Subject: Tracked base for our field experiments

We are a field-robotics research group and need a rubber tracked robot chassis to carry our instruments over lawns, gravel and yards. We and our partner laboratories will use twenty a year. A small metalworking shop will build them. It has no stamping presses and cannot make steel dies, and one fitter assembles each machine with hand tools.

The payload is 100 kg, with its centre of gravity up to 250 mm above the pickups. Our racks have a power wheelchair's seat mount, which fits over three sleeves on the base. Two, 16 mm in diameter and 24 mm long, lie on one cross axis with their outer ends 384 mm apart. A third, 18 by 24 mm, lies 211 mm ahead at the same height, starting 7 mm right of the centreline. M8 screws pass through all three.

It should run at 1.4 m/s from 24 V, with 700 W of rated drive power, for three hours on level ground. Fully laden it must climb 5 degrees without a time limit and a 10 degree ramp for half a minute, stand on that ramp unpowered, and turn on the spot on concrete. It must cross a 60 mm threshold, straddle a block 450 mm wide and 120 mm high, and press on the lawn with no more than 20 kPa on average.

It has to pass a 900 mm door opening. Without a rack, keep it under 950 mm long, 700 mm high and 150 kg. We lash it down in a van.

Drives and electronics need IP54. Someone walking behind steers it by hand. The stop must work without software, and with a flat battery we must be able to push the machine without tools.

**Design reasoning**

**What the ground asks of the drives**

I start with mass. Two lead-gel batteries alone will be 46 kg, so I assume 120 kg empty and 220 kg laden, which is 2,160 N. Rolling resistance at 6 % of that is 130 N. With the track's cords running at 136 mm radius on the sprocket, each side needs:

- level running: 9 N m
- 5 degrees: 2,160 × sin 5° / 2 × 0.136 + 9 = 22 N m
- 10 degrees: 34 N m
- a spin on concrete, friction 0.7, contact 542 mm, tracks 660 mm apart: 0.7 × 2,160 × 0.542 / (4 × 0.66) × 0.136 + 9 = 51 N m

So I want about 25 N m continuous and well over 51 N m for short spells. Two 350 W wheelchair motors make up the 700 W. Each gives 1.04 N m at 3,200 rpm. Through 32.6:1 at about 75 % efficiency that is 25 N m at 98 rpm, or 1.4 m/s. At a 55 A limit I count on 80 N m.

**Where the sprocket goes**

A sprocket low at the rear gives the simplest track path, but the gear case reaches 87 mm below its output axis. On an axle 162 mm up, that leaves 75 mm of clearance, and the block needs 120. I raise the sprocket to 308 mm and run the track in a triangle. The lowest point between the tracks is then the strut ends, at 140 mm.

Motors across the machine would drive the sprockets through plain spur gears. Each motor with its brake is 249 mm long, so end to end two take 498 of the 576 mm between the sprockets, and the 39 mm left on each side is too little for gears, bearings and a hub. Staggered, they reach into the batteries' place. The motors therefore lie lengthways, rising 23 degrees to the front, and a worm turns the corner.

A single-start worm would nearly give the ratio alone, but at a friction of 0.04 it is about 66 % efficient against 79 % for two starts. I take a stock two-start set of 15:1 and add a 17/37 spur pair. The spur pair also provides the freewheel: a hand lever slides the output gear 13 mm out of mesh.

The track pulls on the sprocket well outboard of the gearbox. With 500 N preload a strand and peak torque, the resultant is about 1,130 N, 87 mm beyond the outer bearing's face. In a 25 mm shaft that is 64 MPa. A 17 mm shaft would see 204 MPa, reversing every turn, before any keyway or jammed stone. The shaft is 42CrMo4, and the hub sits on a 1:10 taper so that it cannot work loose in its bore.

**Track, sprocket and wheels**

The track is 124 mm wide. Over 542 mm of contact a side, the average pressure is 2,160 / (2 × 0.542 × 0.124) = 16 kPa. It is made to order, with 35 inner lugs that run between wheel pairs.

Fifteen bars on a 240 mm circle push the lugs. Loose bars would need screws at both ends, so I sand-cast the bars and inner disc in one piece of A356, which asks for 1 degree of draft on the bars. One bar taking the whole peak torque, 80 / 0.12 = 667 N, as a cantilever sees about 61 MPa at its foot. The outer disc is laser-cut steel. With it off, the track slides sideways over the open bars.

The front idlers are 175 mm trolley wheels, the others 125 mm. With the track round it, the large wheel has its axle 101.5 mm up, so it meets the 60 mm threshold at a kinder angle than the small one at 76.5 mm. Wheels run on turned 12 mm axles in sealed bearings. The front pair slides 22 mm back on a screw, which frees about 41 mm of track.

**No suspension, and a welded structure**

Swinging the drive units on springs is tempting, but lifting the sprocket 10 mm lengthens the track's path by about 13 mm, and the track has no such slack. The arms are clamped. Each is screwed under a rail in front; at the rear an M10 stay holds it against a rubber buffer squeezed by 1 mm, so the frame and subframe need not match exactly before the nuts are tightened. The price is a hard ride.

The frame follows the wheelchair pattern that the racks expect: 60 × 30 × 2 rails 454 mm over their outsides, two rear pivots and a front eye, all at 553 mm height. Tube and plate are sawn or laser-cut and MIG-welded, with no dies. The rear cross tube, 30 × 30 × 3 in S355, is the hardest worked. With 190 kg standing on it alone, 930 N a side at 150 mm from the track's centre gives 140 N m and 60 MPa, or 179 in threefold bumps. The track's pull between sprocket and wheels adds up to about 77 MPa at full torque, which makes 256 against a yield of 355. With a 2 mm wall the section modulus is 1.81 cm³ instead of 2.34, and the same loads give 331 MPa: too thin a margin.

In front, forks turn in the head tubes until struts from the undercarriage lock them. A welded leg has fewer pieces, but it must meet the undercarriage exactly; the fork finds its own line.

**Gear cases, batteries and current**

At forty gear cases a year I mill them from 6061. One case serves both sides, and the lids turn over. The batteries stand between the cases with 3 mm each side, in a folded tray. Lithium cells would be lighter, but the mass limit does not force them.

A power module in a milled, sealed tub sits on a deck between the motors, with its bridges on heat pads. An 80 A fuse sits on the battery clamp and a relay follows it. The stop button drops the relay, shuts the bridges and closes both brakes without the controller. The motor leads hang in a loop below keyed plugs, so a gearmotor comes out without opening the module. Motors, worm sets, bearings, wheels, relay and joystick are bought.

**Building and servicing**

The frame and subframe are welded, painted and joined. Gearmotors go under their arms, then the undercarriage is bolted on, then the cages, tracks and outer discs. Batteries, power module and joystick follow. The battery clamps, the fuse and their covers come last. For a new track, the fitter backs off the idlers and removes 19 screws.

**Check against the brief**

- Payload 100 kg: the undercarriage carries it by the static sums above, but fatigue at the rear cross tube's welds must still be worked out; the rack's pickups and bumps are to be tested.
- Rack mount: met, with two sleeves of 16 × 24 mm, outer ends 384 mm apart, and one of 18 × 24 mm, 211 mm ahead and starting 7 mm right of the centreline.
- 24 V, 700 W, 1.4 m/s: met by calculation.
- Three hours: level running takes about 320 W, so 0.96 of 1.8 kWh; to be tested.
- 5 degrees without limit: met, 22 of 25 N m.
- 10 degree ramp: met, 34 of 80 N m. The brake holds 3 × 32.6 = 98 N m.
- Spin on concrete: met for short spells. At 51 N m it is over the continuous rating, so I allow about a minute in five.
- Threshold 60 mm: to be tested.
- Straddled block: met, 508 mm wide and 140 mm high.
- Ground pressure: met, 16 kPa.
- Door: met, 812 mm over the axle ends.
- Length: met, 830 mm, or 850 with the idlers forward on a stretched track.
- Height: met, about 627 mm over the arch of the joystick's lead; once the steering post is added, only while it is folded.
- Mass: estimated at 120 kg, and met even at 20 % more; to be weighed with the post, hand brakes and rollers.
- IP54: gear cases, power module and joystick box are sealed for it; to be tested. The motors are specified only with a sealed shaft, so their order must also ask for IP54 at the brushes and brake. The batteries, relay, charging socket and motor plugs lie outside those enclosures. The relay is sealed. Plain sockets, plugs and buttons would let water in, so the charging socket, the motor plugs and the stop button in the joystick box's wall are IP54 types.
- Lashing: one loop under each rail; their hold when the van brakes hard is to be tested.
- Hand steering: missed. The joystick is at the rear, but its top is only 622 mm up, so someone walking has to stoop. The box needs a post up to hand height that folds below 700 mm; its hinge, its latch and the lead's way up it must be worked out, then tested.
- Stop: met, as the button itself cuts the supply of the relay's coil, the bridges' enable and both brakes.
- One fitter with hand tools: not shown. How he presses in the bearings and the board's terminals, and lifts the frame onto the undercarriage, must be worked out.
- Pushing: missed on slopes. The freewheel levers need no tools, but from above the fingers reach them through a 41 mm gap between rail and track; to be tested. With the freewheel open the brake no longer holds the track, so it must not be opened on a slope. A flat battery can strand it on one, so each sprocket needs a lockable hand brake, set before the freewheel is opened, for at least 2,160 × sin 10° / 2 × 0.136 = 26 N m. Whether it fits into the 34 mm between the gear case's cover and the sprocket must still be checked.

Two more weak spots. The weight sits toward the rear: with a tall payload centred over its mounts I expect it to rear up at roughly 17 degrees, and sooner with the load further back, so steeper ramps should be taken backwards even though the torque is there. It would land on whoever steers it, at full torque even sooner, so it needs anti-tip rollers behind the tracks; their reach and height must be worked out within the 100 mm of length left. The model that follows has no steering post, hand brakes or anti-tip rollers yet, and all three must be in it before release. And with no encoders, the controller judges speed from voltage and current, so experiments that need odometry must bring their own sensor.

design.py (build123d, millimetres) builds the pieces and their assembly, and ends with product, the parts list, where each made piece names the folder of its shop programs. Its other words: bodies: what moves as one, the first standing still; joins: how the copies of a body hold; joints: a tree, each at 0 in the pose drawn; stops: copies that meet at the end of a range; couples: gears, screws, belts and cables; followers: pushed along until they touch; rolls: how it runs on the floor; springs: their two ends; cables: drawn only; order: each copy with the way it comes from, and how far; show: about six seconds of the product at work; along: threaded on before the wire is fixed; carries: the load of its use; yearly: how many are made in a year; spec: the ratings, loads, sizes and flows of such a product; drives: what moves each axis; tools: tool points with their payload. Part 1 of 4:

FILE: design.py
"""Tracked skid-steer chassis on a power wheelchair frame. x: across, to the left track; y: rearward from the front idlers; z: up."""
import math

from build123d import *


SIDES = (1, -1)  # left, right
LEAD_IN = 0.5
CLEAR = {3: 3.4, 4: 4.5, 5: 5.5, 6: 6.6, 8: 9, 10: 11}  # clearance holes by screw size
NUT = {3: (5.5, 2.4), 4: (7, 3.2), 8: (13, 6.8), 10: (16, 8.4), 12: (18, 10.8)}  # across flats, height
WASHER = {8: (8.4, 16, 1.6), 10: (10.5, 20, 2), 12: (13, 24, 2.5)}  # bore, outside, thickness
WELD_NUT, THIN_NUT, STAY_WELD_NUT = (14, 6.5), (13, 4), (17, 8)  # M8, M8, M10: across flats, height
O_RING = {"crank": (9, 1.5), "cap": (32, 1.5), "motor": (44, 2)}  # bore, cord
GROOVE = {1.5: (2, 1.2), 2: (2.5, 1.6)}  # width and depth by cord: a fifth is squeezed away
LAID_RING, LAID_CORD, LAID_LAND = {"lid": 130, "cover": 86, "module": 165}, 2, 1.5  # O-rings laid round an opening: bores, cord, metal inside the groove
BEARING = {"6000": (10, 15.1, 26, 8), "6001": (12, 17.1, 28, 8), "6004": (20, 27, 42, 12), "6005": (25, 32, 47, 12),
           "6201": (12, 18.4, 32, 10), "6202": (15, 21.4, 35, 11)}  # bore, inner ring, outside, width

# Tube sections: width, height, wall, corner radius
RAIL_TUBE, CORNER_TUBE, BEAM_TUBE = (30, 60, 2, 4), (40, 60, 2, 4), (30, 80, 3, 4)
REAR_TUBE, GUARD_TUBE, SUB_TUBE = (40, 40, 3, 9), (30, 20, 2, 3), (40, 20, 2, 3)
ARM_TUBE, KEEL_TUBE, LARGE_SQUARE, SMALL_SQUARE = (30, 40, 2, 3), (40, 30, 2, 3), (30, 30, 2, 3), (25, 25, 2, 3)
CROSS_TUBE, STRUT_TUBE = (30, 30, 3, 4), (25, 25, 3, 4)

# Track
TRACK_X, TRACK_W, TRACK_LINKS, CARCASS, CORD = 330, 124, 40, 8, 5  # CORD: the cords' depth
TREAD_H, TREAD_FOOT, TREAD_TOP, TREAD_SPAN, TREAD_FLAT, TREAD_SWEEP, TREAD_START = 6, 12, 7, 114, 42, 28, 12
LUGS, LUG_H, LUG_FOOT, LUG_TOP, LUG_W = 35, 18, 42, 22, 44  # drive lugs, which close up to the bars' spacing as they go round the sprocket

# Wheels
IDLER_D, WHEEL_D, WHEEL_W, WHEEL_GAP = 175, 125, 36, 52
IDLER_HUB, WHEEL_HUB = (58, 34), (42, 30)  # diameter, length
IDLER_RIM, WHEEL_RIM, WHEEL_WEB, WHEEL_EDGE = 17, 12, 8, 6
BEARING_GAP = 14
IDLER_Z, ROAD_Z = TREAD_H + CARCASS + IDLER_D / 2, TREAD_H + CARCASS + WHEEL_D / 2
ROAD_Y = [198 + 172 * k for k in range(3)]
REAR_Y, REAR_Z = 652, 162
AXLE_D, BARREL_D, AXLE_THREAD = 12, 18, 18

# Sprocket
DRIVE_Y, DRIVE_Z = 449, 308
DISC_D, DISC_T, DISC_GAP, DISC_BORE = 262, 5, 74, 26
BARS, BAR_CIRCLE, BAR_START = 15, 240, 22  # 50 from bar to bar
CAGE_T, CAGE_L = 9, DISC_T + DISC_GAP  # the cast inner disc, and its length with the bars
BAR_D, BAR_ROOT, BAR_DRAFT, WINDOW_DRAFT, BAR_TAP, HUB_TAP = 13, 3, 1, 2, 13, 19
WINDOW_START, WINDOW_IN, WINDOW_OUT, WINDOW_SPREAD, WINDOW_CORNER = 28, 13, 101, 25, 4
BOLT_CIRCLE = 92
HUB_D, HUB_FLANGE, HUB_L, HUB_PILOT, HUB_WASHER = 42, (108, 8), 37.5, 5.5, (10.5, 25, 8)

# Undercarriage
BEAM_Y, BEAM_TOP, BEAM_HEEL, BEAM_RAKE, BEAM_PLATE_T = 183, 142, 556, 45, 6
BEAM_Z = BEAM_TOP - BEAM_TUBE[1] / 2
BRACKET_Y = (596, 670)  # rear idler bracket
CROSS_HALF, CROSS_Z = TRACK_X + BEAM_TUBE[0] / 2, BEAM_TOP + LARGE_SQUARE[1] / 2
CROSS_Y = (BEAM_Y + LARGE_SQUARE[0] / 2, 488)
GUIDE_Y, CLAMP_Y, SLIDE_Y, SLIDE_SHIFT = 60, 122, (-20, 154), 0.5
TENSION_RISE, TENSION_SCREW, TENSION_LUG = 12, 60, (24, 24, 8)
PUSH_FOOT, PUSH_ARM, PUSH_T = (18, 38), (4, 22), 10  # the push lug: its foot along the slide, its arm above it
PUSH_Y, TENSION_Y = 64, 88  # the lock nut lies behind the idlers' rims, where a spanner can swing
SLACKEN, M8_PITCH = GUIDE_Y - PUSH_FOOT[1], 1.25  # the idlers go back so far for a change of track
STRUT_SLOPE, STRUT_NOSE = 33, 16
PAD, PAD_T, FOOT_T, PAD_PITCH = (40, 80), 5, 10, 56

# Frame
RAIL_X, RAIL_TOP, RAIL_END = 212, 510, 630
RAIL_Z, RAIL_UNDER, RAIL_IN = RAIL_TOP - RAIL_TUBE[1] / 2, RAIL_TOP - RAIL_TUBE[1], RAIL_X - RAIL_TUBE[0] / 2
RAIL_OUT = RAIL_X + RAIL_TUBE[0] / 2
HOLE_DROP = -2  # the holes in the rails lie under the middle
RAIL_HOLES, RAIL_HOLE_D, RAIL_PORT, RAIL_TOP_HOLES = (15, 41), 10, (143, 25), (-8, 32)
PORT_RIM, RAIL_STRIP, RAIL_STRIP_AT, REAR_BOLT_X = 28, (88, 16, 1.5), (307, 493), 128
RIVET_NUT = {8: (11, 15, 1.5, 16), 4: (6, 9, 0.8, 11)}  # by thread: body, flange, its thickness, length
FRONT_Y, FRONT_HOLES = 85, (67, 125, 175)
PLATE_T, SLEEVE_Y, SLEEVE_HOLES = 3, 490, ((508, 0, 20), (575, -10, 14))  # y, z from the middle, diameter
FRAME_END, REAR_MIDDLE = RAIL_END + REAR_TUBE[0], RAIL_END + REAR_TUBE[0] / 2
SLEEVE_X, SLEEVE_IN = RAIL_IN - RAIL_TUBE[0] / 2, RAIL_IN - RAIL_TUBE[0]
GUARD_HALF, GUARD_TOP = SLEEVE_IN - 2, RAIL_TOP - REAR_TUBE[1] - RIVET_NUT[8][2]
HEAD_Y, HEAD_D, HEAD_Z, HEAD_L, HEAD_SEAT = -51, 48, 446, 70, 39
CAP_T, CAP_SKIRT = 4, 7
SEAT_Y, SEAT_PIN, SEAT_T, SEAT_EYE = (352, 472), (461, 553), 5, 11
BUSH_D, BUSH_L, EYE_BUSH = 16, 24, (18, 24)
LOOP_D, LOOP_Y, LOOP_W, LOOP_FOOT, LOOP_LEG, LOOP_DROP, LOOP_R = 8, 266, 58, 18, 48, 37, 14
CUP_Y, CUP_D, CUP_H, CUP_WALL, CUP_FLOOR = 530, 48, 26, 4, 8
BUFFER, BUFFER_STUD, BUFFER_SQUEEZE = (30, 40), 20, 1  # rubber spring: diameter, free length
STAY_Y, STAY_D, STAY_L, STAY_TOP = 612, 10, 180, 462
STAY_TUBE, STAY_TUBE_Z, STAY_HOLE_D, STUD_HOLE_D = (16, 2.5), (300, 406), 18.5, 15  # diameter, wall
HUNG_Z = RAIL_UNDER - RIVET_NUT[8][2]  # the subframe hangs under rivet nuts
HANGER, HANGER_T, HANGER_Y, HANGER_PITCH = (30, 54), 6, 339, 30
FRONT_REFLECTOR, REAR_REFLECTOR, REFLECTOR_Y = (72, 38), (36, 56), 16

# Forks
FORK_W, FORK_T, FORK_CROWN, FORK_TOP = 112, 5, 54, 442
FORK_R, FORK_STEP = 20, 6  # each shoulder is two bends of 45 degrees with a short flat between
FORK_END, FORK_END_R, FORK_BOLT = (34, -150), 23, (37, -159)  # rearward of the stem, below the crown
STEM_D, STEM_COLLAR, STEM_TOP = 15, 38, 73
FORK_AXLE_D, FORK_AXLE_TAP, FORK_SPACER_D = 12, 16, 20

# Battery bay and deck
BATTERY, BATTERY_POST = (258, 166, 206), (90, 46)  # 12 V 75 Ah block
TRAY, TRAY_T, TRAY_Y, TRAY_Z = (267, 344, 24), 2.5, 278, 221
STRAP_W, STRAP_T, STRAP_Y = 25, 1.2, (348, 580)
SUB_HALF, SUB_Y, SUB_SCREW_X, SUB_ACCESS = 135, 90, 100, 16
DECK, DECK_T, DECK_Y, DECK_Z = (270, 164), 4, 112, 401
DECK_TOP = DECK_Z + DECK_T
FRONT_POST_LEAN, KEEL_Y = 30, 172
BRACKET_X, BRACKET_MIDDLE = (-130, -20), 247  # the socket bracket
RIB_T, RIB_Y, RIB_EAR, FUSE_AT = 4, 102, 12, (238, 496)  # the ear's radius; y and z of the fuse holder in it
SEAT_POST_Y, SEAT_POST_D, SEAT_POST_WALL, SEAT_POST_TOP = 250, 35, 2, 508
POST_HEAD, POST_EYE, EYE_FLATS = (28, 25), (20, 31, 20), (14, 8)  # diameter, height; the eye's hole height; across the flats, their start
MOTOR_SOCKET, SOCKET_AT, SOCKET_EARS = (44, 18, 19), (105, 150), (14, 42, 3)
MOTOR_PLUG, BRAKE_PLUG, PLUG_X, PLUG_IN = (18, 13, 14), (8, 9, 11), (-11, 15), 10  # what shows of each, and its place along the socket
PLUG_BOOT = (15, 11, 22)  # diameter at the plug, at the lead, length

# Gearmotor, in its own frame: origin on the output axis, the motor toward -y, the lid up
DRIVE_X, ARM_X, DRIVE_TILT = 191, 180, 23
CASE_HALF, CASE_Y, CASE_TOP, CASE_SHELF, CASE_KEEL, CASE_FOOT = 55, (-107, 64), 50, -47, (25, -67), (-92, -81)
ROOM_HALF, ROOM_Y, ROOM_FLOOR, ROOM_CORNER, TROUGH = 40, (-89, 42), -41, 11, (18.5, -61)
SPUR_MODULE, PINION_TEETH, GEAR_TEETH, BACKLASH = 2, 17, 37, 0.2
WORM_MODULE, WORM_STARTS, WORM_TEETH, WORM_PITCH_D, WORM_BACKLASH = 2, 2, 30, 25, 0.3  # stock worm set
COUNTER_Y, WORM_Z = -SPUR_MODULE * (PINION_TEETH + GEAR_TEETH) / 2, -(WORM_PITCH_D + WORM_MODULE * WORM_TEETH) / 2
WORM_L, WORM_HUB, WORM_WHEEL, WORM_WHEEL_HUB = 32, (21, 20), (66, 13), (35, 22)  # diameter, length
WORM_SHAFT_D, THRUST_SHOULDER, TANG, TAIL_CAP_T = 20, (31, 2), (14, 4, 7.5), 5  # shoulder: bore, thickness; the motor's tang: width, thickness, length
WAIST = (15, 40, 7)  # where the output gear slides over the worm shaft: diameter, length, each slope's length
SHAFT_CIRCLIP, BORE_CIRCLIP, CIRCLIP_PLAY = (14.3, 18.7, 1), (30.5, 37, 1.5), 0.1  # DIN 471 15 and DIN 472 35 in their grooves: inside, outside, thickness
MESH_X, PINION_W, GEAR_FACE, GEAR_W, GEAR_BOSS, GEAR_HUB = 21, 12, 32.5, 12, (62, 0.5), (40, 38)
POINT_ANGLE, POINT_DEPTH, POINT_IN = 60, 5, 1  # V-grooves that point the sliding gear's teeth; they end so far inside the pitch circle
GEAR_SEAT, WHEEL_SEAT, JOURNAL_X, SHIFT = 28, 22, 40, 13
TAPER_X, TAPER_L, TAPER, SHAFT_THREAD = 65, 35, 1 / 10, 24  # hub seat: taper 1:10 from 25, key 8, M10
SPRING_SEAT, SPRING_D, SPRING_WIRE, SPRING_FREE = -36, 38, 2.5, 54
KEY, KEY_PLAY = {6: (6, 3.5, 2.8), 8: (7, 4, 3.3)}, 0.06  # DIN 6885 by width: height, depth in the shaft, depth in the hub
LONG_KEY, HUB_KEY, SHORT_KEY = (8, 36), (8, 25), (6, 20)  # width, length
COVER_R, COVER_SCREW_R, BLIND_T, SEAL_T, SPIGOT, SEAL = 37.5, 32.5, 4, 8, 2.5, (35, 7)
COVER_SCREWS = [(COVER_SCREW_R, 0), (COUNTER_Y - COVER_SCREW_R, 0), (COUNTER_Y / 2, COVER_SCREW_R), (COUNTER_Y / 2, -COVER_SCREW_R)]
SHIM, SHIM_T, END_FLOAT = {"6005": (37, 47), "6004": (30, 42)}, 0.5, 0.1  # DIN 988 rings, picked to centre the worm wheel and leave each shaft this float
LID_T, MOTOR_PLATE_T, MOTOR_PLATE_WAIST, MOTOR_PLATE_EAR = 10, 8, 13, 30
SCREW_X, MOUNT_Y, DOWEL, DOWEL_IN = 49, (-99, 53), (6, 28), 12  # the outer screws stand clear of the rail
CRANK_X, CRANK_THROW, CRANK_DISC, CRANK_D = 29, 7, (21, 9.5), 12  # freewheel crank
LEVER_Z, LEVER_L, LEVER_PAST, GRIP = 34, 60, 22, (10, 22)
ARM_Y, ARM_MITRE, ARM_UNDER, REAR_POST_Y = (-215, 172), 45, CASE_TOP + LID_T + MOTOR_PLATE_T, 84
MOTOR_D, MOTOR_L, BRUSH_L, BRUSH_ANGLE, BRAKE_CAP_L, BRAKE_CONE = 82, 146, 37, 57, 44, 18
MOTOR_FLANGE, MOTOR_PILOT, MOTOR_SCREWS, MOTOR_SHAFT = (90, 70, 8), (40, 4), (77, 56), 5
BRUSH_CAP, CAP_SCREW_Z = (19, 3), 10  # diameter, thickness; the brake cap's screws, from the brush ring
ARMATURE_CORE, ARMATURE_D = (-120, -40), 59
POLES, POLE_ARC, AIR_GAP, CAN_WALL = 2, 120, 0.7, 6  # one pole to each brush; the steel can closes their flux

# Electrics
MODULE, MODULE_Y, MODULE_H, MODULE_WALL, MODULE_CORNER, MODULE_LID_T = (194, 108), 174, 31, 10, (4, 8), 3  # corners: outside, inside
MODULE_SCREWS, MODULE_FLANGE, MODULE_LID_SCREWS = (183, 97), 12.5, ((-64, 0, 64), 3)  # the lid's: x on the long walls, y on the ends
BOARD, BOARD_T, BOARD_Z, BOARD_CORNER = (170, 84), 2, 8, 6
RELIEFS, RELIEF_DEPTH, RELIEF_CORNER = ((-43, -28), (-14, 33)), 3, 5.5  # room for the leads under the board: from y, to y
LEG_PITCH, LEG_Y, HEAT_PAD, HEAT_PAD_T, HEAT_GAP = 39, -21, (28, 13), 1, 0.8  # four bridge legs, each on a pad that is squeezed by a fifth
LEGS = [LEG_PITCH * (k - 1.5) for k in range(4)]
BOARD_SCREWS = [(LEG_PITCH * k, LEG_Y) for k in range(-2, 3)] + [(x, 37.5) for x in (-78, -20, 40, 78)]
BATTERY_TERMINALS, MOTOR_TERMINALS = {"minus": (28, 14), "plus": (52, 14)}, ((19.5, -35, 40), (39.5, -35, 15))  # the motors': x, y, the lug's angle
MOTOR_AMPS, MOTOR_OHMS = 55, 0.075  # the current limit, and a stalled motor
TERMINAL_PINS, TERMINAL_ROWS = (2.54, 1.13, 3.5, 1.5), 4  # square press-fit pins: pitch, side, length, their plated holes
TERMINAL, LUG = (9, 7), (11, 1.5, 7, 17)  # side, height; the lug's palm, its thickness, barrel, length
SOCKETS = {"joystick": (70, 28, 9), "auxiliary": (74, 19.5, 4), "left brake": (79, 11, 2), "right brake": (-79, 11, 2), "lamp": (-74, 19.5, 2)}  # JST XH: x, y, poles
SOCKET_H, PLUG_H, POLE_PITCH = 7.1, 2.8, 2.5  # a socket's height, and what stands out of it
GLAND = {12: (6.5, 15, 16.7, 22), 16: (10, 19, 21.2, 25)}  # by thread: bore, across flats, cap nut, length
GLAND_Z, JOYSTICK_GLAND_X, END_GLAND_Y, MOTOR_GLAND_Y = 19, 76, 22, -18
CHARGER, CHARGER_AT, CHARGER_SLOPE, CHARGER_PORTS = (74, 22, 27), (-55, 233), 20, (-4, 25)  # the run of its sloping end; the two sockets along it
FUSE_CAP, FUSE_BODY = (16, 14), (12, 26)  # diameter, length
RELAY_AT, RELAY, RELAY_STUD, STUD_BOOT = (117, 244), (36, 24), (9, 11, 10), (15, 24)
POSTS, POST_H, POST_TAPER = {1: 19.5, -1: 17.9}, 18, 1 / 9  # EN 50342 posts by pole: a plus clamp fits no minus post
CLAMP_D, CLAMP_H, CLAMP_STUD, MAIN_FUSE, BOOT, BOOT_WALL = 28, 14, (22, 20), (20, 20), (56, 38), 1.5  # stud: from the post, height; fuse: side, height; boot: length, height
JOY_BOX, JOY_WALL, JOY_FLOOR_T, JOY_LID_T, JOY_AT, JOY_SKEW = (88, 70, 48), 3, 6, 6, (170, 554), 25
JOY_GASKET_T, JOY_GAP = 1.5, 1  # foam: as cut, as squeezed
JOY_CORNERS, JOY_SCREWS, JOY_FEET = (76, 58), (46, 46), (542, 574)
JOY_BEZEL, JOY_BODY, JOY_PIVOT, JOY_DOME, JOY_TILT = 56, (34, 26), 4, 17, 18
STOP_AT, KEY_AT, GLAND_AT = (-18, 19), (18, 19), (-12, 38)  # along the wall, height

DRIVE_SPUR, DRIVE_WORM = GEAR_TEETH / PINION_TEETH, WORM_TEETH / WORM_STARTS
sin, cos, tan = (lambda a, f=f: f(math.radians(a)) for f in (math.sin, math.cos, math.tan))
BASE = (Align.CENTER, Align.CENTER, Align.MIN)
TOP = (Align.CENTER, Align.CENTER, Align.MAX)


def polar(r, angle):
    return r * cos(angle), r * sin(angle)


def corners(size):
    return [(a * size[0] / 2, b * size[1] / 2) for a in SIDES for b in SIDES]


def revolved(*points):
    """A turned body from its half section (radius, z); a third number chamfers that corner."""
    with BuildPart() as part:
        with BuildSketch(Plane.XZ) as section:
            Polygon(*[p[:2] for p in points], align=None)
            for r, z, size in (p for p in points if len(p) == 3):
                chamfer(section.vertices().sort_by_distance((r, z, 0))[0], size)
        revolve(axis=Axis.Z)
    return part.part


def ring(bore, outside, length, edge=0.3):
    return revolved((bore / 2, 0, edge), (outside / 2, 0, edge), (outside / 2, length, edge), (bore / 2, length, edge))


def ring_groove(name, bore, z):
    """The root diameter and both flanks of the groove for an O-ring that seals in that bore."""
    width, depth = GROOVE[O_RING[name][1]]
    return bore - 2 * depth, z - width / 2, z + width / 2


def seal_line(opening, grow=0):
    """The line of an O-ring that is laid round an opening (size, corner radius, y of its middle), as a face; grow moves it outward."""
    (length, width), radius, y = opening
    out = LAID_LAND + GROOVE[LAID_CORD][0] / 2 + grow
    with BuildSketch() as line:
        with Locations((0, y)):
            RectangleRounded(length + 2 * out, width + 2 * out, radius + out)
    return line.sketch


def seal_groove(opening):
    """Its groove, in a face at z = 0."""
    width, depth = GROOVE[LAID_CORD]
    with BuildPart() as part:
        with BuildSketch():
            add(seal_line(opening, width / 2))
            add(seal_line(opening, -width / 2), mode=Mode.SUBTRACT)
        extrude(amount=-depth)
    return part.part


def tube(section, start, end, start_cut=0, end_cut=0):
    """A sawn length along x; the cuts lean by their angles with z."""
    width, height, wall, radius = section
    with BuildPart() as part:
        with BuildSketch(Plane.YZ.offset(start - height)):
            RectangleRounded(width, height, radius)
            RectangleRounded(width - 2 * wall, height - 2 * wall, radius - wall, mode=Mode.SUBTRACT)
        extrude(amount=end - start + 2 * height)
        split(bisect_by=Plane((start, 0, 0), z_dir=(cos(start_cut), 0, -sin(start_cut))), keep=Keep.TOP)
        split(bisect_by=Plane((end, 0, 0), z_dir=(cos(end_cut), 0, -sin(end_cut))), keep=Keep.BOTTOM)
    return part.part


def pierced(blank, across=(), upright=(), under=(), y=0):
    """A tube with holes (x, z, diameter) through both side walls, and (x, diameter) through the top wall and the bottom wall at y."""
    with BuildPart() as part:
        add(blank)
        for x, z, d in across:
            with Locations((x, 0, z)):
                Cylinder(d / 2, 100, rotation=(90, 0, 0), mode=Mode.SUBTRACT)
        for holes, align in ((upright, BASE), (under, TOP)):
            for x, d in holes:
                with Locations((x, y, 0)):
                    Cylinder(d / 2, 50, align=align, mode=Mode.SUBTRACT)
    return part.part


def plate(size, thickness, radius, holes=()):
    """A flat piece with round corners and holes (x, y, diameter)."""
    with BuildPart() as part:
        with BuildSketch():
            RectangleRounded(*size, radius)
            for x, y, d in holes:
                with Locations((x, y)):
                    Circle(d / 2, mode=Mode.SUBTRACT)
        extrude(amount=thickness)
    return part.part


# ---------------------------------------------------------------- Frame

RAIL_START = HEAD_Y + 18
HANGER_SCREWS = [HANGER_Y + k * HANGER_PITCH / 2 for k in SIDES]


def make_side_rail():
    holes = [(y, HOLE_DROP, RAIL_HOLE_D) for y in RAIL_HOLES] + [(RAIL_PORT[0], HOLE_DROP, RAIL_PORT[1])]
    with BuildPart() as part:
        add(pierced(tube(RAIL_TUBE, RAIL_START, RAIL_END), holes, *[[(y, RIVET_NUT[8][0]) for y in ys] for ys in (RAIL_TOP_HOLES, HANGER_SCREWS)]))
        with Locations((HEAD_Y, 0, 0)):
            Cylinder(HEAD_D / 2, 2 * HEAD_L, mode=Mode.SUBTRACT)
        with Locations(*[Plane((RAIL_PORT[0], s * RAIL_TUBE[0] / 2, HOLE_DROP), z_dir=(0, s, 0)) for s in SIDES]):
            CounterSinkHole(RAIL_PORT[1] / 2, PORT_RIM / 2, RAIL_TUBE[2], 90)
    return part.part


def make_front_member():
    return pierced(tube(RAIL_TUBE, -RAIL_IN, RAIL_IN), [(s * x, HOLE_DROP, RAIL_HOLE_D) for x in FRONT_HOLES for s in SIDES], under=[(s * SUB_SCREW_X, RIVET_NUT[8][0]) for s in SIDES])


def make_rear_member():
    holes = [(s * REAR_BOLT_X, CLEAR[8]) for s in SIDES]
    return pierced(tube(REAR_TUBE, -SLEEVE_IN, SLEEVE_IN), upright=holes, under=holes)


def make_rear_guard():
    """It hangs under the rear member and shields the battery terminals from behind."""
    return pierced(tube(GUARD_TUBE, -GUARD_HALF, GUARD_HALF), upright=[(s * REAR_BOLT_X, RIVET_NUT[8][0]) for s in SIDES])


def make_rear_corner():
    return tube(CORNER_TUBE, RAIL_IN, RAIL_OUT - PLATE_T)


def make_rear_sleeve():
    return pierced(tube(RAIL_TUBE, SLEEVE_Y + PLATE_T, FRAME_END - PLATE_T), SLEEVE_HOLES, [(y, RIVET_NUT[4][0]) for y in JOY_FEET], [(y, STUD_HOLE_D) for y in (CUP_Y, STAY_Y)])


def make_end_plate():
    return plate(CORNER_TUBE[:2], PLATE_T, CORNER_TUBE[3])


def make_sleeve_plate():
    return plate(RAIL_TUBE[:2], PLATE_T, RAIL_TUBE[3])


def make_head_tube():
    """Seats for two 6202 bearings."""
    seat, width = BEARING["6202"][2] / 2 - 0.01, BEARING["6202"][3]  # N7
    return revolved((seat, 0, LEAD_IN), (HEAD_D / 2, 0, 1), (HEAD_D / 2, HEAD_L, 1), (seat, HEAD_L, LEAD_IN), (seat, HEAD_SEAT), (seat - 3, HEAD_SEAT), (seat - 3, width), (seat, width))


CAP_GROOVE = ring_groove("cap", BEARING["6202"][2], -CAP_SKIRT / 2)


def make_head_cap():
    """An O-ring in its skirt holds it and keeps water out."""
    seat, (root, low, high) = BEARING["6202"][2] / 2 - 0.05, CAP_GROOVE
    return revolved((0, 1), (seat - 3, 1), (seat - 3, -CAP_SKIRT), (seat, -CAP_SKIRT, 0.8), (seat, low), (root / 2, low), (root / 2, high), (seat, high),
                    (seat, 0), (HEAD_D / 2 - 1, 0), (HEAD_D / 2 - 1, CAP_T, 1.5), (0, CAP_T))


def make_seat_bracket():
    """x is the product's y, and y its z."""
    with BuildPart() as part:
        with BuildSketch():
            with BuildLine():
                CenterArc(SEAT_PIN, SEAT_EYE, 0, 180)
                Polyline((SEAT_Y[0], RAIL_TOP - 12), (SEAT_Y[0], RAIL_Z), (SEAT_Y[1], RAIL_Z))
            make_hull()
            with Locations(SEAT_PIN):
                Circle(CLEAR[8] / 2, mode=Mode.SUBTRACT)
        extrude(amount=SEAT_T)
    return part.part


def make_pivot_bush():
    return ring(8.5, BUSH_D, BUSH_L, LEAD_IN)


def make_eye_bush():
    return ring(8.5, *EYE_BUSH, LEAD_IN)


def make_tie_down_loop():
    """Its feet lie along x under the rail; the bow drops outward."""
    slope = Vector(cos(LOOP_DROP), 0, -sin(LOOP_DROP))
    knee = Vector(LOOP_FOOT + LOOP_R * tan(LOOP_DROP / 2), 0, 0)
    bow = knee + slope * (LOOP_R * tan(LOOP_DROP / 2) + LOOP_LEG + LOOP_R)
    half = Vector(0, LOOP_W / 2, 0)
    with BuildPart() as part:
        with BuildLine():
            FilletPolyline(-half, knee - half, bow - half, bow + half, knee + half, half, radius=LOOP_R)
        with BuildSketch(Plane(-half, z_dir=(1, 0, 0))):
            Circle(LOOP_D / 2)
        sweep()
    return part.part


def make_spring_cup():
    """The rubber spring's stud is screwed into its floor."""
    r = CUP_D / 2
    return revolved((4, 0), (r, 0, 1), (r, CUP_H, 1), (r - CUP_WALL, CUP_H), (r - CUP_WALL, CUP_FLOOR), (4, CUP_FLOOR))


def make_rubber_spring():
    d, length = BUFFER
    return revolved((0, BUFFER_STUD), (4, BUFFER_STUD, LEAD_IN), (4, 0), (d / 2, 0), (d / 2, -length, 1.5), (0, -length))


# ---------------------------------------------------------------- Subframe: one weldment, screwed under the rails in front; behind, two stays draw its arms up against rubber springs

ARM_TOP = ARM_UNDER + ARM_TUBE[1]
STAY_HOLES = [(STAY_Y - DRIVE_Y - z * sin(DRIVE_TILT)) / cos(DRIVE_TILT) for z in (ARM_TOP - ARM_TUBE[2] / 2, ARM_UNDER + ARM_TUBE[2] / 2)]
SPRING_SEAT_Z = RAIL_UNDER - CUP_FLOOR - BUFFER[1] + BUFFER_SQUEEZE
SPRING_SEAT_H = SPRING_SEAT_Z - DRIVE_Z - ARM_TOP / cos(DRIVE_TILT) + (CUP_Y - DRIVE_Y) * tan(DRIVE_TILT)
HANGER_X = ARM_X + (ARM_TUBE[0] + HANGER[0]) / 2


def make_motor_arm():
    return pierced(tube(ARM_TUBE, *ARM_Y, ARM_MITRE), upright=[(STAY_HOLES[0], STAY_HOLE_D)], under=[(STAY_HOLES[1], STAY_HOLE_D)])


def make_arm_hanger():
    return plate(HANGER, HANGER_T, 2, [(RAIL_X - HANGER_X, y - HANGER_Y, CLEAR[8]) for y in HANGER_SCREWS])


def make_spring_seat():
    """A wedge of round bar that gives the rubber spring a level face on the sloping arm."""
    with BuildPart() as part:
        Cylinder(BUFFER[0] / 2, 2 * SPRING_SEAT_H, align=TOP)
        split(bisect_by=Plane((0, 0, -SPRING_SEAT_H), z_dir=(0, sin(DRIVE_TILT), cos(DRIVE_TILT))))
    return part.part


def make_stay_tube():
    """It stands upright through the arm, and the stay's two nuts clamp it."""
    d, wall = STAY_TUBE
    return washer(d - 2 * wall, d, STAY_TUBE_Z[1] - STAY_TUBE_Z[0])


def make_motor_plate():
    """Its waist lies under the arm and leaves room for the freewheel crank and the lid screws; turned over, it serves the other side."""
    with BuildPart() as part:
        with BuildSketch() as outline:
            with Locations((ARM_X - DRIVE_X, sum(MOUNT_Y) / 2)):
                Rectangle(2 * MOTOR_PLATE_WAIST, MOUNT_Y[1] - MOUNT_Y[0])
            with Locations(*[(0, y) for y in MOUNT_Y]):
                Rectangle(2 * CASE_HALF + 6, MOTOR_PLATE_EAR)
            fillet(outline.vertices(), 5)
            with Locations(*[(x, y) for x in (-SCREW_X, 0, SCREW_X) for y in MOUNT_Y]):  # two screws and a dowel in each ear
                Circle(CLEAR[6] / 2, mode=Mode.SUBTRACT)
        extrude(amount=MOTOR_PLATE_T)
    return part.part


FOOT_TOP = CROSS_Z + LARGE_SQUARE[1] / 2 + PAD_T + FOOT_T
REAR_POST = ((FOOT_TOP - DRIVE_Z + REAR_POST_Y * sin(DRIVE_TILT)) / cos(DRIVE_TILT), ARM_UNDER)
BEARER_Z, BEARER_HALF = TRAY_Z - SMALL_SQUARE[1] / 2, ARM_X - LARGE_SQUARE[0] / 2
BEARER_Y = CROSS_Y[1] + (BEARER_Z - FOOT_TOP) * tan(DRIVE_TILT)
KEEL_TOP = TRAY_Z + KEEL_TUBE[1]
SUB_UNDER = HUNG_Z - SUB_TUBE[1]
FRONT_POST_L = (SUB_UNDER - KEEL_TOP) / cos(FRONT_POST_LEAN)


def make_rear_post():
    return tube(LARGE_SQUARE, *REAR_POST, start_cut=-DRIVE_TILT)


def make_foot_plate():
    return plate(PAD, FOOT_T, 5, [(0, s * PAD_PITCH / 2, 8) for s in SIDES])


def make_tray_bearer():
    return tube(SMALL_SQUARE, -BEARER_HALF, BEARER_HALF)


def make_sub_beam():
    """Its screws bear inside the top wall, and go in through the bottom one."""
    upright, under = ([(s * SUB_SCREW_X, d) for s in SIDES] for d in (CLEAR[8], SUB_ACCESS))
    return pierced(tube(SUB_TUBE, -SUB_HALF, SUB_HALF), upright=upright, under=under, y=FRONT_Y - SUB_Y)


def make_front_post():
    return tube(SMALL_SQUARE, 0, FRONT_POST_L, FRONT_POST_LEAN, FRONT_POST_LEAN)


def make_keel():
    return tube(KEEL_TUBE, KEEL_Y, TRAY_Y)


def make_battery_tray():
    width, length, height = TRAY
    edge = 2 * TRAY_T
    with BuildPart() as part:
        for plane, span, run in ((Plane.XZ, width, length), (Plane.YZ, length, width)):
            with BuildSketch(plane) as channel:
                Rectangle(span, height, align=(Align.CENTER, Align.MIN))
                fillet(channel.vertices().group_by(Axis.Y)[0], edge)
                with Locations((0, TRAY_T)):
                    RectangleRounded(span - edge, 2 * height, TRAY_T, align=(Align.CENTER, Align.MIN), mode=Mode.SUBTRACT)
            extrude(amount=run / 2 - edge - 1, both=True)
        with GridLocations(width / 2, length / 2, 2, 2):
            Hole(5)  # drains
    return part.part


DECK_MIDDLE, BRACKET_TOP = DECK_Y + DECK[1] / 2, DECK_TOP + BEAM_TUBE[1]
POST_BACK = SUB_Y + (SUB_UNDER - DECK_Z) * tan(FRONT_POST_LEAN) + SMALL_SQUARE[1] / 2 / cos(FRONT_POST_LEAN)
CHARGER_SCREWS = [(CHARGER_AT[0] + k * 18, CHARGER_AT[1] + CHARGER[1] / 2 + 7) for k in SIDES]
RELAY_SCREWS = [(RELAY_AT[0], RELAY_AT[1] + k * (RELAY[0] / 2 + 7)) for k in SIDES]
SOCKET_EAR_Y = [k * (SOCKET_EARS[1] / 2 - 6) for k in SIDES]
DECK_TAPS = [(x, MODULE_Y + y) for x, y in corners(MODULE_SCREWS)] + RELAY_SCREWS + [(s * SOCKET_AT[0], SOCKET_AT[1] + y) for s in SIDES for y in SOCKET_EAR_Y]


def make_deck():
    """It lies low between the motors, on the front post and the seat post, and leaves the bay open above it."""
    with BuildPart() as part:
        with BuildSketch() as outline:
            Rectangle(*DECK)
            fillet(outline.vertices(), 6)
            with Locations((0, -DECK[1] / 2)):
                Rectangle(SMALL_SQUARE[0] + 0.25, 2 * (POST_BACK - DECK_Y) + 0.25, mode=Mode.SUBTRACT)
            with Locations((0, SEAT_POST_Y - DECK_MIDDLE)):
                Circle((SEAT_POST_D + 0.25) / 2, mode=Mode.SUBTRACT)
            with Locations(*[(x, y - DECK_MIDDLE) for x, y in DECK_TAPS]):
                Circle(2, mode=Mode.SUBTRACT)
        extrude(amount=DECK_T)
    return part.part


def make_socket_bracket():
    return pierced(tube(BEAM_TUBE, *BRACKET_X), upright=[(x, 4) for x, _ in CHARGER_SCREWS], y=CHARGER_SCREWS[0][1] - BRACKET_MIDDLE)


def make_deck_rib():
    """It ties the socket bracket to the sub beam, and its ear holds the control fuse; x is the product's y, and y its z."""
    with BuildPart() as part:
        with BuildSketch() as outline:
            with Locations((RIB_Y, HUNG_Z)):
                Rectangle(BRACKET_MIDDLE + BEAM_TUBE[0] / 2 - RIB_Y, BRACKET_TOP - HUNG_Z, align=Align.MIN)
            with Locations((FUSE_AT[0], BRACKET_TOP)):
                SlotCenterToCenter(2 * (FUSE_AT[1] - BRACKET_TOP), 2 * RIB_EAR, rotation=90)
            fillet(outline.vertices().filter_by_position(Axis.Y, BRACKET_TOP - 1, BRACKET_TOP + 1), 4)
            with Locations(FUSE_AT):
                Circle((FUSE_BODY[0] + 0.5) / 2, mode=Mode.SUBTRACT)
        extrude(amount=RIB_T)
    return part.part


def make_seat_post():
    with BuildPart() as part:
        with BuildSketch():
            Circle(SEAT_POST_D / 2)
            Circle(SEAT_POST_D / 2 - SEAT_POST_WALL, mode=Mode.SUBTRACT)
        extrude(amount=SEAT_POST_TOP - KEEL_TOP)
    return part.part


def make_post_head():
    (d, height), spigot, rim = POST_HEAD, SEAT_POST_D / 2 - SEAT_POST_WALL - 0.2, SEAT_POST_D / 2
    return revolved((6, -10), (spigot, -10, 1), (spigot, 0), (rim, 0), (rim, 3), (d / 2, 3), (d / 2, height, 1), (6, height))


def post_eye_blank():
    d, height, _ = POST_EYE
    return revolved((0, -20), (6, -20, 1), (6, -3), (4.6, -3), (4.6, 0), (d / 2, 0, LEAD_IN), (d / 2, height, 3), (0, height))


def make_post_eye():
    d, height, eye = POST_EYE
    with BuildPart() as part:
        add(post_eye_blank())
        with Locations(*[(s * (EYE_FLATS[0] + d) / 2, 0, EYE_FLATS[1]) for s in SIDES]):
            Box(d, d, height, align=BASE, mode=Mode.SUBTRACT)
        with Locations((0, 0, eye)):
            Cylinder(4.25, d, rotation=(0, 90, 0), mode=Mode.SUBTRACT)
    return part.part


def make_reflector(size):
    with BuildPart() as part:
        with BuildSketch():
            RectangleRounded(*size, 3)
        extrude(amount=5)
        with BuildSketch(Plane.XY.offset(5)):
            RectangleRounded(size[0] - 8, size[1] - 8, 2)
        extrude(amount=1.5)
    return part.part


# ---------------------------------------------------------------- Forks

FORK_BEND = FORK_R + FORK_T + FORK_STEP * cos(45)


def fork_leg():
    """A leg below the bend, in the plane of (rearward, up) from the stem."""
    with BuildSketch() as leg:
        with BuildLine():
            Line((-FORK_CROWN / 2, -FORK_BEND), (FORK_CROWN / 2, -FORK_BEND))
            CenterArc(FORK_END, FORK_END_R, 180, 220)
        make_hull()
        with Locations(FORK_BOLT):
            Circle(8.5 / 2, mode=Mode.SUBTRACT)
    return leg.sketch


def make_fork():
    with BuildPart() as part:
        with BuildSketch(Plane.XZ) as arch:
            Rectangle(FORK_W, 4 * FORK_BEND, align=(Align.CENTER, Align.MAX))
            chamfer(arch.vertices(), FORK_BEND - (FORK_R + FORK_T) * tan(22.5))
            fillet(arch.vertices(), FORK_R + FORK_T)
            offset(amount=-FORK_T, mode=Mode.SUBTRACT)
        extrude(amount=FORK_CROWN / 2, both=True)
        split(bisect_by=Plane.XY.offset(-FORK_BEND))
        for x in (-FORK_W / 2, FORK_W / 2 - FORK_T):
            extrude(Plane.YZ.offset(x) * fork_leg(), amount=FORK_T, dir=(1, 0, 0))
        Cylinder(STEM_D / 2 + 0.25, 2 * FORK_T, align=TOP, mode=Mode.SUBTRACT)
    return part.part


STEM_RISE = HEAD_Z - FORK_TOP
STEM_WASHER = STEM_RISE + HEAD_SEAT + BEARING["6202"][3]


def make_fork_stem():
    r, shoulder = STEM_D / 2, STEM_WASHER - 1
    return revolved((0, -FORK_T - 5), (r, -FORK_T - 5, 1), (r, 0), (STEM_COLLAR / 2, 0, LEAD_IN), (STEM_COLLAR / 2, STEM_RISE - 1, LEAD_IN), (r + 3, STEM_RISE - 1), (r + 3, STEM_RISE),
                    (r, STEM_RISE), (r, shoulder, LEAD_IN), (4.6, shoulder), (4.6, shoulder + 3), (6, shoulder + 3), (6, STEM_TOP, 1), (0, STEM_TOP))


FORK_IN = FORK_W - 2 * FORK_T


def tapped_rod(d, length, thread, depth):
    """A rod with a tapped hole in each end."""
    return revolved((0, depth), (thread / 2, depth), (thread / 2, 0), (d / 2, 0, LEAD_IN), (d / 2, length, LEAD_IN), (thread / 2, length), (thread / 2, length - depth), (0, length - depth))


def make_fork_axle():
    return tapped_rod(FORK_AXLE_D, FORK_IN, 8, FORK_AXLE_TAP)


def make_fork_spacer():
    return ring(FORK_AXLE_D + 0.2, FORK_SPACER_D, (FORK_IN - STRUT_TUBE[0]) / 2, LEAD_IN)


# ---------------------------------------------------------------- Undercarriage

BOLT_Y, BOLT_Z = HEAD_Y + FORK_BOLT[0], FORK_TOP + FORK_BOLT[1]
STRUT_L = (BEAM_Y - BOLT_Y) / cos(STRUT_SLOPE)
BEAM_END = BEAM_HEEL + BEAM_TUBE[1] / 2 * tan(BEAM_RAKE)
AXLE_HOLE = BARREL_D + 0.25


def make_track_beam():
    return pierced(tube(BEAM_TUBE, BEAM_Y, BEAM_END, end_cut=BEAM_RAKE), [(y, ROAD_Z - BEAM_Z, AXLE_HOLE) for y in ROAD_Y])


def make_beam_plate():
    return plate(BEAM_TUBE[:2], BEAM_PLATE_T, BEAM_TUBE[3])


def make_idler_bracket():
    return pierced(tube(ARM_TUBE, *BRACKET_Y), [(REAR_Y, 0, AXLE_HOLE)])


def make_cross_tube():
    return tube(CROSS_TUBE, -CROSS_HALF, CROSS_HALF)


def make_mounting_pad():
    return plate(PAD, PAD_T, 5, [(0, s * PAD_PITCH / 2, CLEAR[8] + 1) for s in SIDES])


def make_strut():
    return pierced(tube(STRUT_TUBE, -STRUT_NOSE, STRUT_L, end_cut=-STRUT_SLOPE), [(0, 0, FORK_AXLE_D + 0.5)])


def make_slide_guide():
    return pierced(tube(LARGE_SQUARE, GUIDE_Y, BEAM_Y - BEAM_PLATE_T), upright=[(CLAMP_Y, CLEAR[8])])


def make_idler_slide():
    return pierced(tube(SMALL_SQUARE, *SLIDE_Y), [(0, 0, AXLE_HOLE)])


def make_tension_lug():
    return plate(TENSION_LUG[:2], TENSION_LUG[2], 1.5, [(0, TENSION_RISE - TENSION_LUG[1] / 2, 8)])


def make_push_lug():
    """It stands on the slide and reaches back over the guide to the screw's tip; x is the product's y."""
    (front, heel), (under, top) = PUSH_FOOT, PUSH_ARM
    with BuildPart() as part:
        with BuildSketch() as outline:
            Polygon((front, 0), (heel, 0), (heel, under), (PUSH_Y, under), (PUSH_Y, top), (heel, top), (front, under), align=None)
            fillet(outline.vertices().filter_by_position(Axis.Y, 1, top), 1.5)
        extrude(amount=PUSH_T)
    return part.part


def axle(hub):
    """A barrel that is welded in, with a bearing journal and an M12 thread on each side."""
    shoulder, r = WHEEL_GAP / 2, AXLE_D / 2
    end = shoulder + hub + AXLE_THREAD - 2
    half = [(BARREL_D / 2, shoulder, LEAD_IN), (r, shoulder), (r, end, 1), (0, end)]
    return revolved(*[(p[0], -p[1], *p[2:]) for p in reversed(half)], *half)


def make_wheel_axle():
    return axle(WHEEL_HUB[1])


def make_idler_axle():
    return axle(IDLER_HUB[1])


def make_bearing_spacer():
    return ring(AXLE_D + 0.2, 16, BEARING_GAP)


def trolley_wheel(d, hub, rim, bearing, ribs, rib_t, rib_rise):
    """A moulded nylon wheel: tyre, web, hub and rounded ribs on both faces, which taper from hub to rim. z = 0 is the face toward the beam."""
    seat, width = BEARING[bearing][2] / 2 - 0.03, BEARING[bearing][3]
    r, inside, middle = d / 2, d / 2 - rim, WHEEL_W / 2
    with BuildPart() as part:
        with BuildSketch(Plane.XZ) as section:
            Polygon((seat, 0), (hub[0] / 2, 0), (hub[0] / 2 + 1, middle - WHEEL_WEB / 2), (inside - 2, middle - WHEEL_WEB / 2), (inside, 0), (r, 0), (r, WHEEL_W), (inside, WHEEL_W),
                    (inside - 2, middle + WHEEL_WEB / 2), (hub[0] / 2 + 1, middle + WHEEL_WEB / 2), (hub[0] / 2, hub[1]), (seat, hub[1]), (seat, hub[1] - width),
                    (seat - 3, hub[1] - width), (seat - 3, width), (seat, width), align=None)
            fillet(section.vertices().filter_by_position(Axis.X, r - 1, r + 1), WHEEL_EDGE)
            fillet(section.vertices().filter_by_position(Axis.X, inside - 0.1, inside + 0.1), 3)
            fillet(section.vertices().filter_by_position(Axis.X, hub[0] / 2 - 0.1, hub[0] / 2 + 0.1), 3)
        revolve(axis=Axis.Z)
        for k in range(ribs):
            for radius, thickness, rise in zip((seat + 1, inside + 1), rib_t, rib_rise):
                with BuildSketch(Plane((0, 0, middle), x_dir=(0, 0, 1), z_dir=polar(1, 360 * k / ribs)).offset(radius)):
                    SlotOverall(2 * rise, thickness)
            loft()
    return part.part


def make_front_idler():
    return trolley_wheel(IDLER_D, IDLER_HUB, IDLER_RIM, "6201", 5, (5, 4), (11, 7))


def make_road_wheel():
    return trolley_wheel(WHEEL_D, WHEEL_HUB, WHEEL_RIM, "6001", 6, (11, 4), (11, 9))


# ---------------------------------------------------------------- Track and sprocket

PULLEYS = [(0, IDLER_Z, IDLER_D / 2), (ROAD_Y[-1], ROAD_Z, WHEEL_D / 2), (REAR_Y, REAR_Z, WHEEL_D / 2), (DRIVE_Y, DRIVE_Z, DISC_D / 2)]


def track_runs():
    """For each pulley: the angles at which the track meets and leaves it, and the straight run after it."""
    pairs = list(zip(PULLEYS, PULLEYS[1:] + PULLEYS[:1]))
    leave = [math.degrees(math.atan2(b[1] - a[1], b[0] - a[0]) - math.acos((a[2] - b[2]) / math.dist(a[:2], b[:2]))) for a, b in pairs]
    runs = [math.sqrt(math.dist(a[:2], b[:2]) ** 2 - (a[2] - b[2]) ** 2) for a, b in pairs]
    return [(out - (out - leave[k - 1]) % 360, out, run) for k, (out, run) in enumerate(zip(leave, runs))]


TRACK_RUNS = track_runs()
TRACK_WRAPS = [math.radians(out - meet) * (p[2] + CORD) for p, (meet, out, _) in zip(PULLEYS, TRACK_RUNS)]
TRACK_LENGTH = sum(TRACK_WRAPS) + sum(run for _, _, run in TRACK_RUNS)


def on_track(s, height, x=0):
    """The point that lies s along the cords and height outside the inner face."""
    s %= TRACK_LENGTH
    for (y, z, r), (meet, out, run), wrap in zip(PULLEYS, TRACK_RUNS, TRACK_WRAPS):
        if s <= wrap + run:
            angle, past = meet + (out - meet) * min(s / wrap, 1), max(s - wrap, 0)
            return x, y + (r + height) * cos(angle) - past * sin(angle), z + (r + height) * sin(angle) + past * cos(angle)
        s -= wrap + run


def track_face(height):
    with BuildSketch() as face:
        with BuildLine():
            arcs = [CenterArc((y, z), r + height, meet, out - meet) for (y, z, r), (meet, out, _) in zip(PULLEYS, TRACK_RUNS)]
            for a, b in zip(arcs, arcs[1:] + arcs[:1]):
                Line(a @ 1, b @ 0)
        make_face()
    return face.sketch


def track_bar(stations, foot, top, low, high):
    """A tread or lug through stations (x, s), trapezoidal in section."""
    outline = ((-foot / 2, low), (foot / 2, low), (top / 2, high), (-top / 2, high))
    return Solid.make_loft([Wire.make_polygon([on_track(s + d, h, x) for d, h in outline]) for x, s in stations], ruled=True)


def make_track():
    on_sprocket = TRACK_LENGTH - TRACK_RUNS[-1][2] - math.radians(TRACK_RUNS[-1][1] - BAR_START - 180 / BARS * 7) % math.tau * (DISC_D / 2 + CORD)
    chevron = ((-TREAD_SPAN / 2, 0), (-TREAD_FLAT / 2, TREAD_SWEEP), (TREAD_FLAT / 2, TREAD_SWEEP), (TREAD_SPAN / 2, 0))
    links, lugs = ([k * TRACK_LENGTH / count for k in range(count)] for count in (TRACK_LINKS, LUGS))
    with BuildPart() as part:
        with BuildSketch(Plane.YZ):
            add(track_face(CARCASS))
            add(track_face(0), mode=Mode.SUBTRACT)
        extrude(amount=TRACK_W / 2, both=True)
        add([track_bar([(x, TREAD_START + s + d) for x, d in chevron], TREAD_FOOT + 2, TREAD_TOP, CARCASS - 3, CARCASS + TREAD_H) for s in links])
        add([track_bar([(k * LUG_W / 2, on_sprocket + s) for k in SIDES], LUG_FOOT, LUG_TOP, 3, -LUG_H) for s in lugs])
    return part.part


BAR_PLACES = [polar(BAR_CIRCLE / 2, BAR_START + 360 * k / BARS) for k in range(BARS)]
HUB_PLACES = [polar(BOLT_CIRCLE / 2, WINDOW_START + 45 + 90 * k) for k in range(4)]


def sprocket_window():
    with BuildSketch() as window:
        Polygon((WINDOW_IN, 0), polar(WINDOW_OUT, -WINDOW_SPREAD), polar(WINDOW_OUT, WINDOW_SPREAD), align=None)
        fillet(window.vertices(), WINDOW_CORNER)
    return window.sketch


def make_sprocket_disc():
    window = sprocket_window()
    with BuildPart() as part:
        with BuildSketch():
            Circle(DISC_D / 2)
            Circle(DISC_BORE / 2, mode=Mode.SUBTRACT)
            with PolarLocations(0, 4, WINDOW_START):
                add(window, mode=Mode.SUBTRACT)
            with Locations(*BAR_PLACES, *HUB_PLACES):
                Circle(CLEAR[6] / 2, mode=Mode.SUBTRACT)
        extrude(amount=DISC_T)
    return part.part

def cage_casting(stock=0):
    """The inner disc with its windows and bars, drafted from its back; stock lies on the back, the rim and the bars' ends."""
    radius = lambda z: BAR_D / 2 + (CAGE_L - z) * tan(BAR_DRAFT)
    foot = radius(CAGE_T) + BAR_ROOT
    with BuildPart() as bar:
        with BuildSketch(Plane.XZ) as section:
            Polygon((0, 1), (foot, 1), (foot, CAGE_T), (radius(CAGE_T), CAGE_T), (radius(CAGE_L + stock), CAGE_L + stock), (0, CAGE_L + stock), align=None)
            fillet(section.vertices().sort_by_distance((radius(CAGE_T), CAGE_T, 0))[0], BAR_ROOT)
        revolve(axis=Axis.Z)
    window = extrude(Plane.XY.offset(CAGE_T) * sprocket_window(), amount=CAGE_T + stock, dir=(0, 0, -1), taper=WINDOW_DRAFT)
    with BuildPart() as part:
        with BuildSketch(Plane.XY.offset(CAGE_T)):
            Circle(DISC_D / 2 + stock)
        extrude(amount=-CAGE_T - stock, taper=-WINDOW_DRAFT if stock else 0)
        with PolarLocations(0, 4, WINDOW_START):
            add(window, mode=Mode.SUBTRACT)
        with Locations(*BAR_PLACES, *HUB_PLACES):
            add(bar.part)
    return part.part


def make_sprocket_cage():
    """Its bars push the track's lugs. With the outer disc off, the track slides sideways over their free ends."""
    casting = cage_casting()
    with BuildPart() as part:
        add(casting)
        with Locations(Plane.XY.rotated((180, 0, 0))):
            CounterSinkHole(DISC_BORE / 2, DISC_BORE / 2 + LEAD_IN, CAGE_T, 90)
        with Locations(*[(x, y, CAGE_L) for x, y in BAR_PLACES + HUB_PLACES]):
            Hole(3, BAR_TAP)
        with Locations(*[Plane((x, y, 0), z_dir=(0, 0, -1)) for x, y in HUB_PLACES]):
            Hole(3, HUB_TAP)
    return part.part


def keyway(width, bore, start, length):
    with BuildPart() as part:
        with Locations((0, 0, start)):
            Box(bore / 2 + KEY[width][2], width + KEY_PLAY, length, align=(Align.MIN, Align.CENTER, Align.MIN))
    return part.part


OUTPUT_D = BEARING["6005"][0]
HUB_KEY_D = OUTPUT_D - TAPER * TAPER_L / 2  # the key lies parallel to the axis and is sized at the taper's middle


def make_hub():
    """The nut draws it onto the shaft's taper, which carries torque and bending without play."""
    face, (flange, thick), pilot = HUB_L - HUB_PILOT, HUB_FLANGE, DISC_BORE / 2 - 0.1
    with BuildPart() as part:
        add(revolved((OUTPUT_D / 2, 0, LEAD_IN), (HUB_D / 2, 0, 1), (HUB_D / 2, face - thick), (flange / 2, face - thick, 1), (flange / 2, face, LEAD_IN), (pilot, face), (pilot, HUB_L, 0.3),
                     ((OUTPUT_D - TAPER * HUB_L) / 2, HUB_L)))
        add(keyway(HUB_KEY[0], HUB_KEY_D, 0, HUB_L), mode=Mode.SUBTRACT)
        with PolarLocations(BOLT_CIRCLE / 2, 4):
            Hole(CLEAR[6] / 2)
    return part.part


def make_hub_washer():
    return ring(*HUB_WASHER)


# ---------------------------------------------------------------- Gearbox, filled with semi-fluid synthetic gear grease

CASE_MIDDLE, CASE_L = sum(CASE_Y) / 2, CASE_Y[1] - CASE_Y[0]
SHAFTS = {"6005": 0, "6004": COUNTER_Y}  # the output shaft and the countershaft: bearing, y
MOUNTING_SCREWS, LID_SCREWS = ([(s * SCREW_X, y) for y in ys for s in SIDES] for ys in (MOUNT_Y, (COUNTER_Y,)))
DOWELS, MOTOR_HOLES = [(0, y) for y in MOUNT_Y], [(x, WORM_Z + z) for x, z in corners(MOTOR_SCREWS)]
LID_TAP, SIDE_TAP, MOTOR_TAP = 19, 10, 12
ROOM = (2 * ROOM_HALF, ROOM_Y[1] - ROOM_Y[0]), ROOM_CORNER, sum(ROOM_Y) / 2
SEAT_MOUTH = BEARING["6005"][2] + 2 * LEAD_IN
SIDE_OPENING = (SEAT_MOUTH + 1, SEAT_MOUTH + 1 - COUNTER_Y), SEAT_MOUTH / 2, COUNTER_Y / 2

# Along the worm, from the motor's face
WORM_BORE, _, WORM_SEAT, WORM_BEARING_W = BEARING["6202"]
WORM_MIDDLE, TAIL = COUNTER_Y - CASE_Y[0], ROOM_Y[1] + THRUST_SHOULDER[1] - CASE_Y[0]
WORM_FRONT, TAIL_END = WORM_MIDDLE - WORM_L / 2 - WORM_HUB[1], TAIL + WORM_BEARING_W
WORM_START, WORM_END, WORM_PIN = WORM_FRONT - WORM_BEARING_W, TAIL_END + 3.5, WORM_FRONT + WORM_HUB[1] / 2
FRONT_BORE = ROOM_Y[0] + ROOM_CORNER - CASE_Y[0]


def case_side(s, y=0, z=0):
    return Plane((s * CASE_HALF, y, z), x_dir=(0, 0, -s), z_dir=(s, 0, 0))


def make_gear_case():
    """One case serves left and right. Lid and covers seat metal to metal, with their O-rings in grooves."""
    with BuildPart() as part:
        with BuildSketch(Plane.XY.offset(CASE_FOOT[1])):
            with Locations((0, CASE_MIDDLE)):
                Rectangle(2 * CASE_HALF, CASE_L)
        extrude(amount=CASE_TOP - CASE_FOOT[1])
        behind = (Align.CENTER, Align.MIN, Align.MAX)
        with Locations((0, CASE_FOOT[0], CASE_KEEL[1])):
            Box(2 * CASE_HALF, CASE_L, CASE_TOP, align=behind, mode=Mode.SUBTRACT)
        for s in SIDES:
            with BuildSketch(Plane.XY.offset(CASE_SHELF)):
                with Locations((s * (CASE_KEEL[0] + CASE_HALF / 2), CASE_FOOT[0] + CASE_L / 2)):
                    RectangleRounded(CASE_HALF, CASE_L, ROOM_CORNER)
            extrude(amount=-CASE_TOP, mode=Mode.SUBTRACT)
        for half, floor in ((ROOM_HALF, ROOM_FLOOR), TROUGH):
            with BuildSketch(Plane.XY.offset(floor)):
                with Locations((0, sum(ROOM_Y) / 2)):
                    RectangleRounded(2 * half, ROOM_Y[1] - ROOM_Y[0], ROOM_CORNER)
            extrude(amount=CASE_TOP - floor, mode=Mode.SUBTRACT)
        for s in SIDES:
            for name, y in SHAFTS.items():
                with Locations(case_side(s, y)):
                    CounterSinkHole(BEARING[name][2] / 2, BEARING[name][2] / 2 + LEAD_IN, CASE_HALF, 90)
            with Locations(*[case_side(s, y, z) for y, z in COVER_SCREWS]):
                Hole(2, SIDE_TAP)
            with Locations(case_side(s)):
                add(seal_groove(SIDE_OPENING), mode=Mode.SUBTRACT)
        with Locations(Plane((0, CASE_Y[0], WORM_Z), z_dir=(0, 1, 0))):
            # The front bearing floats; the tail bearing takes the worm's thrust both ways, between a shoulder and a circlip
            pilot, depth, seat, shoulder, clip = MOTOR_PILOT[0] / 2, MOTOR_PILOT[1] + 1, WORM_SEAT / 2, THRUST_SHOULDER[0] / 2, TAIL_END + BORE_CIRCLIP[2] + CIRCLIP_PLAY
            add(revolved((0, 0), (pilot + LEAD_IN, 0), (pilot, LEAD_IN), (pilot, depth), (seat + LEAD_IN, depth), (seat, depth + LEAD_IN), (seat, FRONT_BORE), (shoulder, FRONT_BORE), (shoulder, TAIL),
                         (seat, TAIL), (seat, TAIL_END), (BORE_CIRCLIP[1] / 2, TAIL_END), (BORE_CIRCLIP[1] / 2, clip), (seat, clip), (seat, CASE_L - LEAD_IN), (seat + LEAD_IN, CASE_L), (0, CASE_L)), mode=Mode.SUBTRACT)
            (width, depth), middle = GROOVE[O_RING["motor"][1]], sum(O_RING["motor"]) / 2
            add(revolved(*[(middle + k * width / 2, z) for k, z in ((-1, 0), (1, 0), (1, depth), (-1, depth))]), mode=Mode.SUBTRACT)
        with Locations(*[Plane((x, CASE_Y[0], z), z_dir=(0, -1, 0)) for x, z in MOTOR_HOLES]):
            Hole(2.5, MOTOR_TAP)
        with Locations((0, 0, CASE_TOP)):
            add(seal_groove(ROOM), mode=Mode.SUBTRACT)
            with Locations(*MOUNTING_SCREWS, *LID_SCREWS):
                Hole(3, LID_TAP)
            with Locations(*DOWELS):
                Hole(DOWEL[0] / 2 - 0.01, DOWEL_IN + 2)
    return part.part


def make_gear_lid():
    """Turned over, it serves the other side. Two dowels place it, and guide the gearmotor onto its plate."""
    with BuildPart() as part:
        with BuildSketch():
            with Locations((0, CASE_MIDDLE)):
                RectangleRounded(2 * CASE_HALF, CASE_L, 2)
            with Locations(*MOUNTING_SCREWS, *LID_SCREWS):
                Circle(CLEAR[6] / 2, mode=Mode.SUBTRACT)
            with Locations(*DOWELS):
                Circle((DOWEL[0] + 0.1) / 2, mode=Mode.SUBTRACT)
        extrude(amount=LID_T)
        with Locations(Plane((CRANK_X, 0, LID_T)), Plane((CRANK_X, 0, 0), z_dir=(0, 0, -1))):
            CounterSinkHole(CRANK_D / 2, CRANK_D / 2 + LEAD_IN, counter_sink_angle=90)
    return part.part


def cover(thickness, spigot):
    """z = 0 lies on the case; two spigots stop the outer rings, each through a shim."""
    with BuildPart() as part:
        with BuildSketch():
            SlotCenterPoint((0, COUNTER_Y / 2), (0, 0), 2 * COVER_R)
        extrude(amount=thickness)
        for name, y in SHAFTS.items():
            with Locations((0, y)):
                Cylinder(BEARING[name][2] / 2 - 0.05, spigot, align=TOP)
                Cylinder(BEARING[name][2] / 2 - 3, spigot, align=TOP, mode=Mode.SUBTRACT)
    return part.part
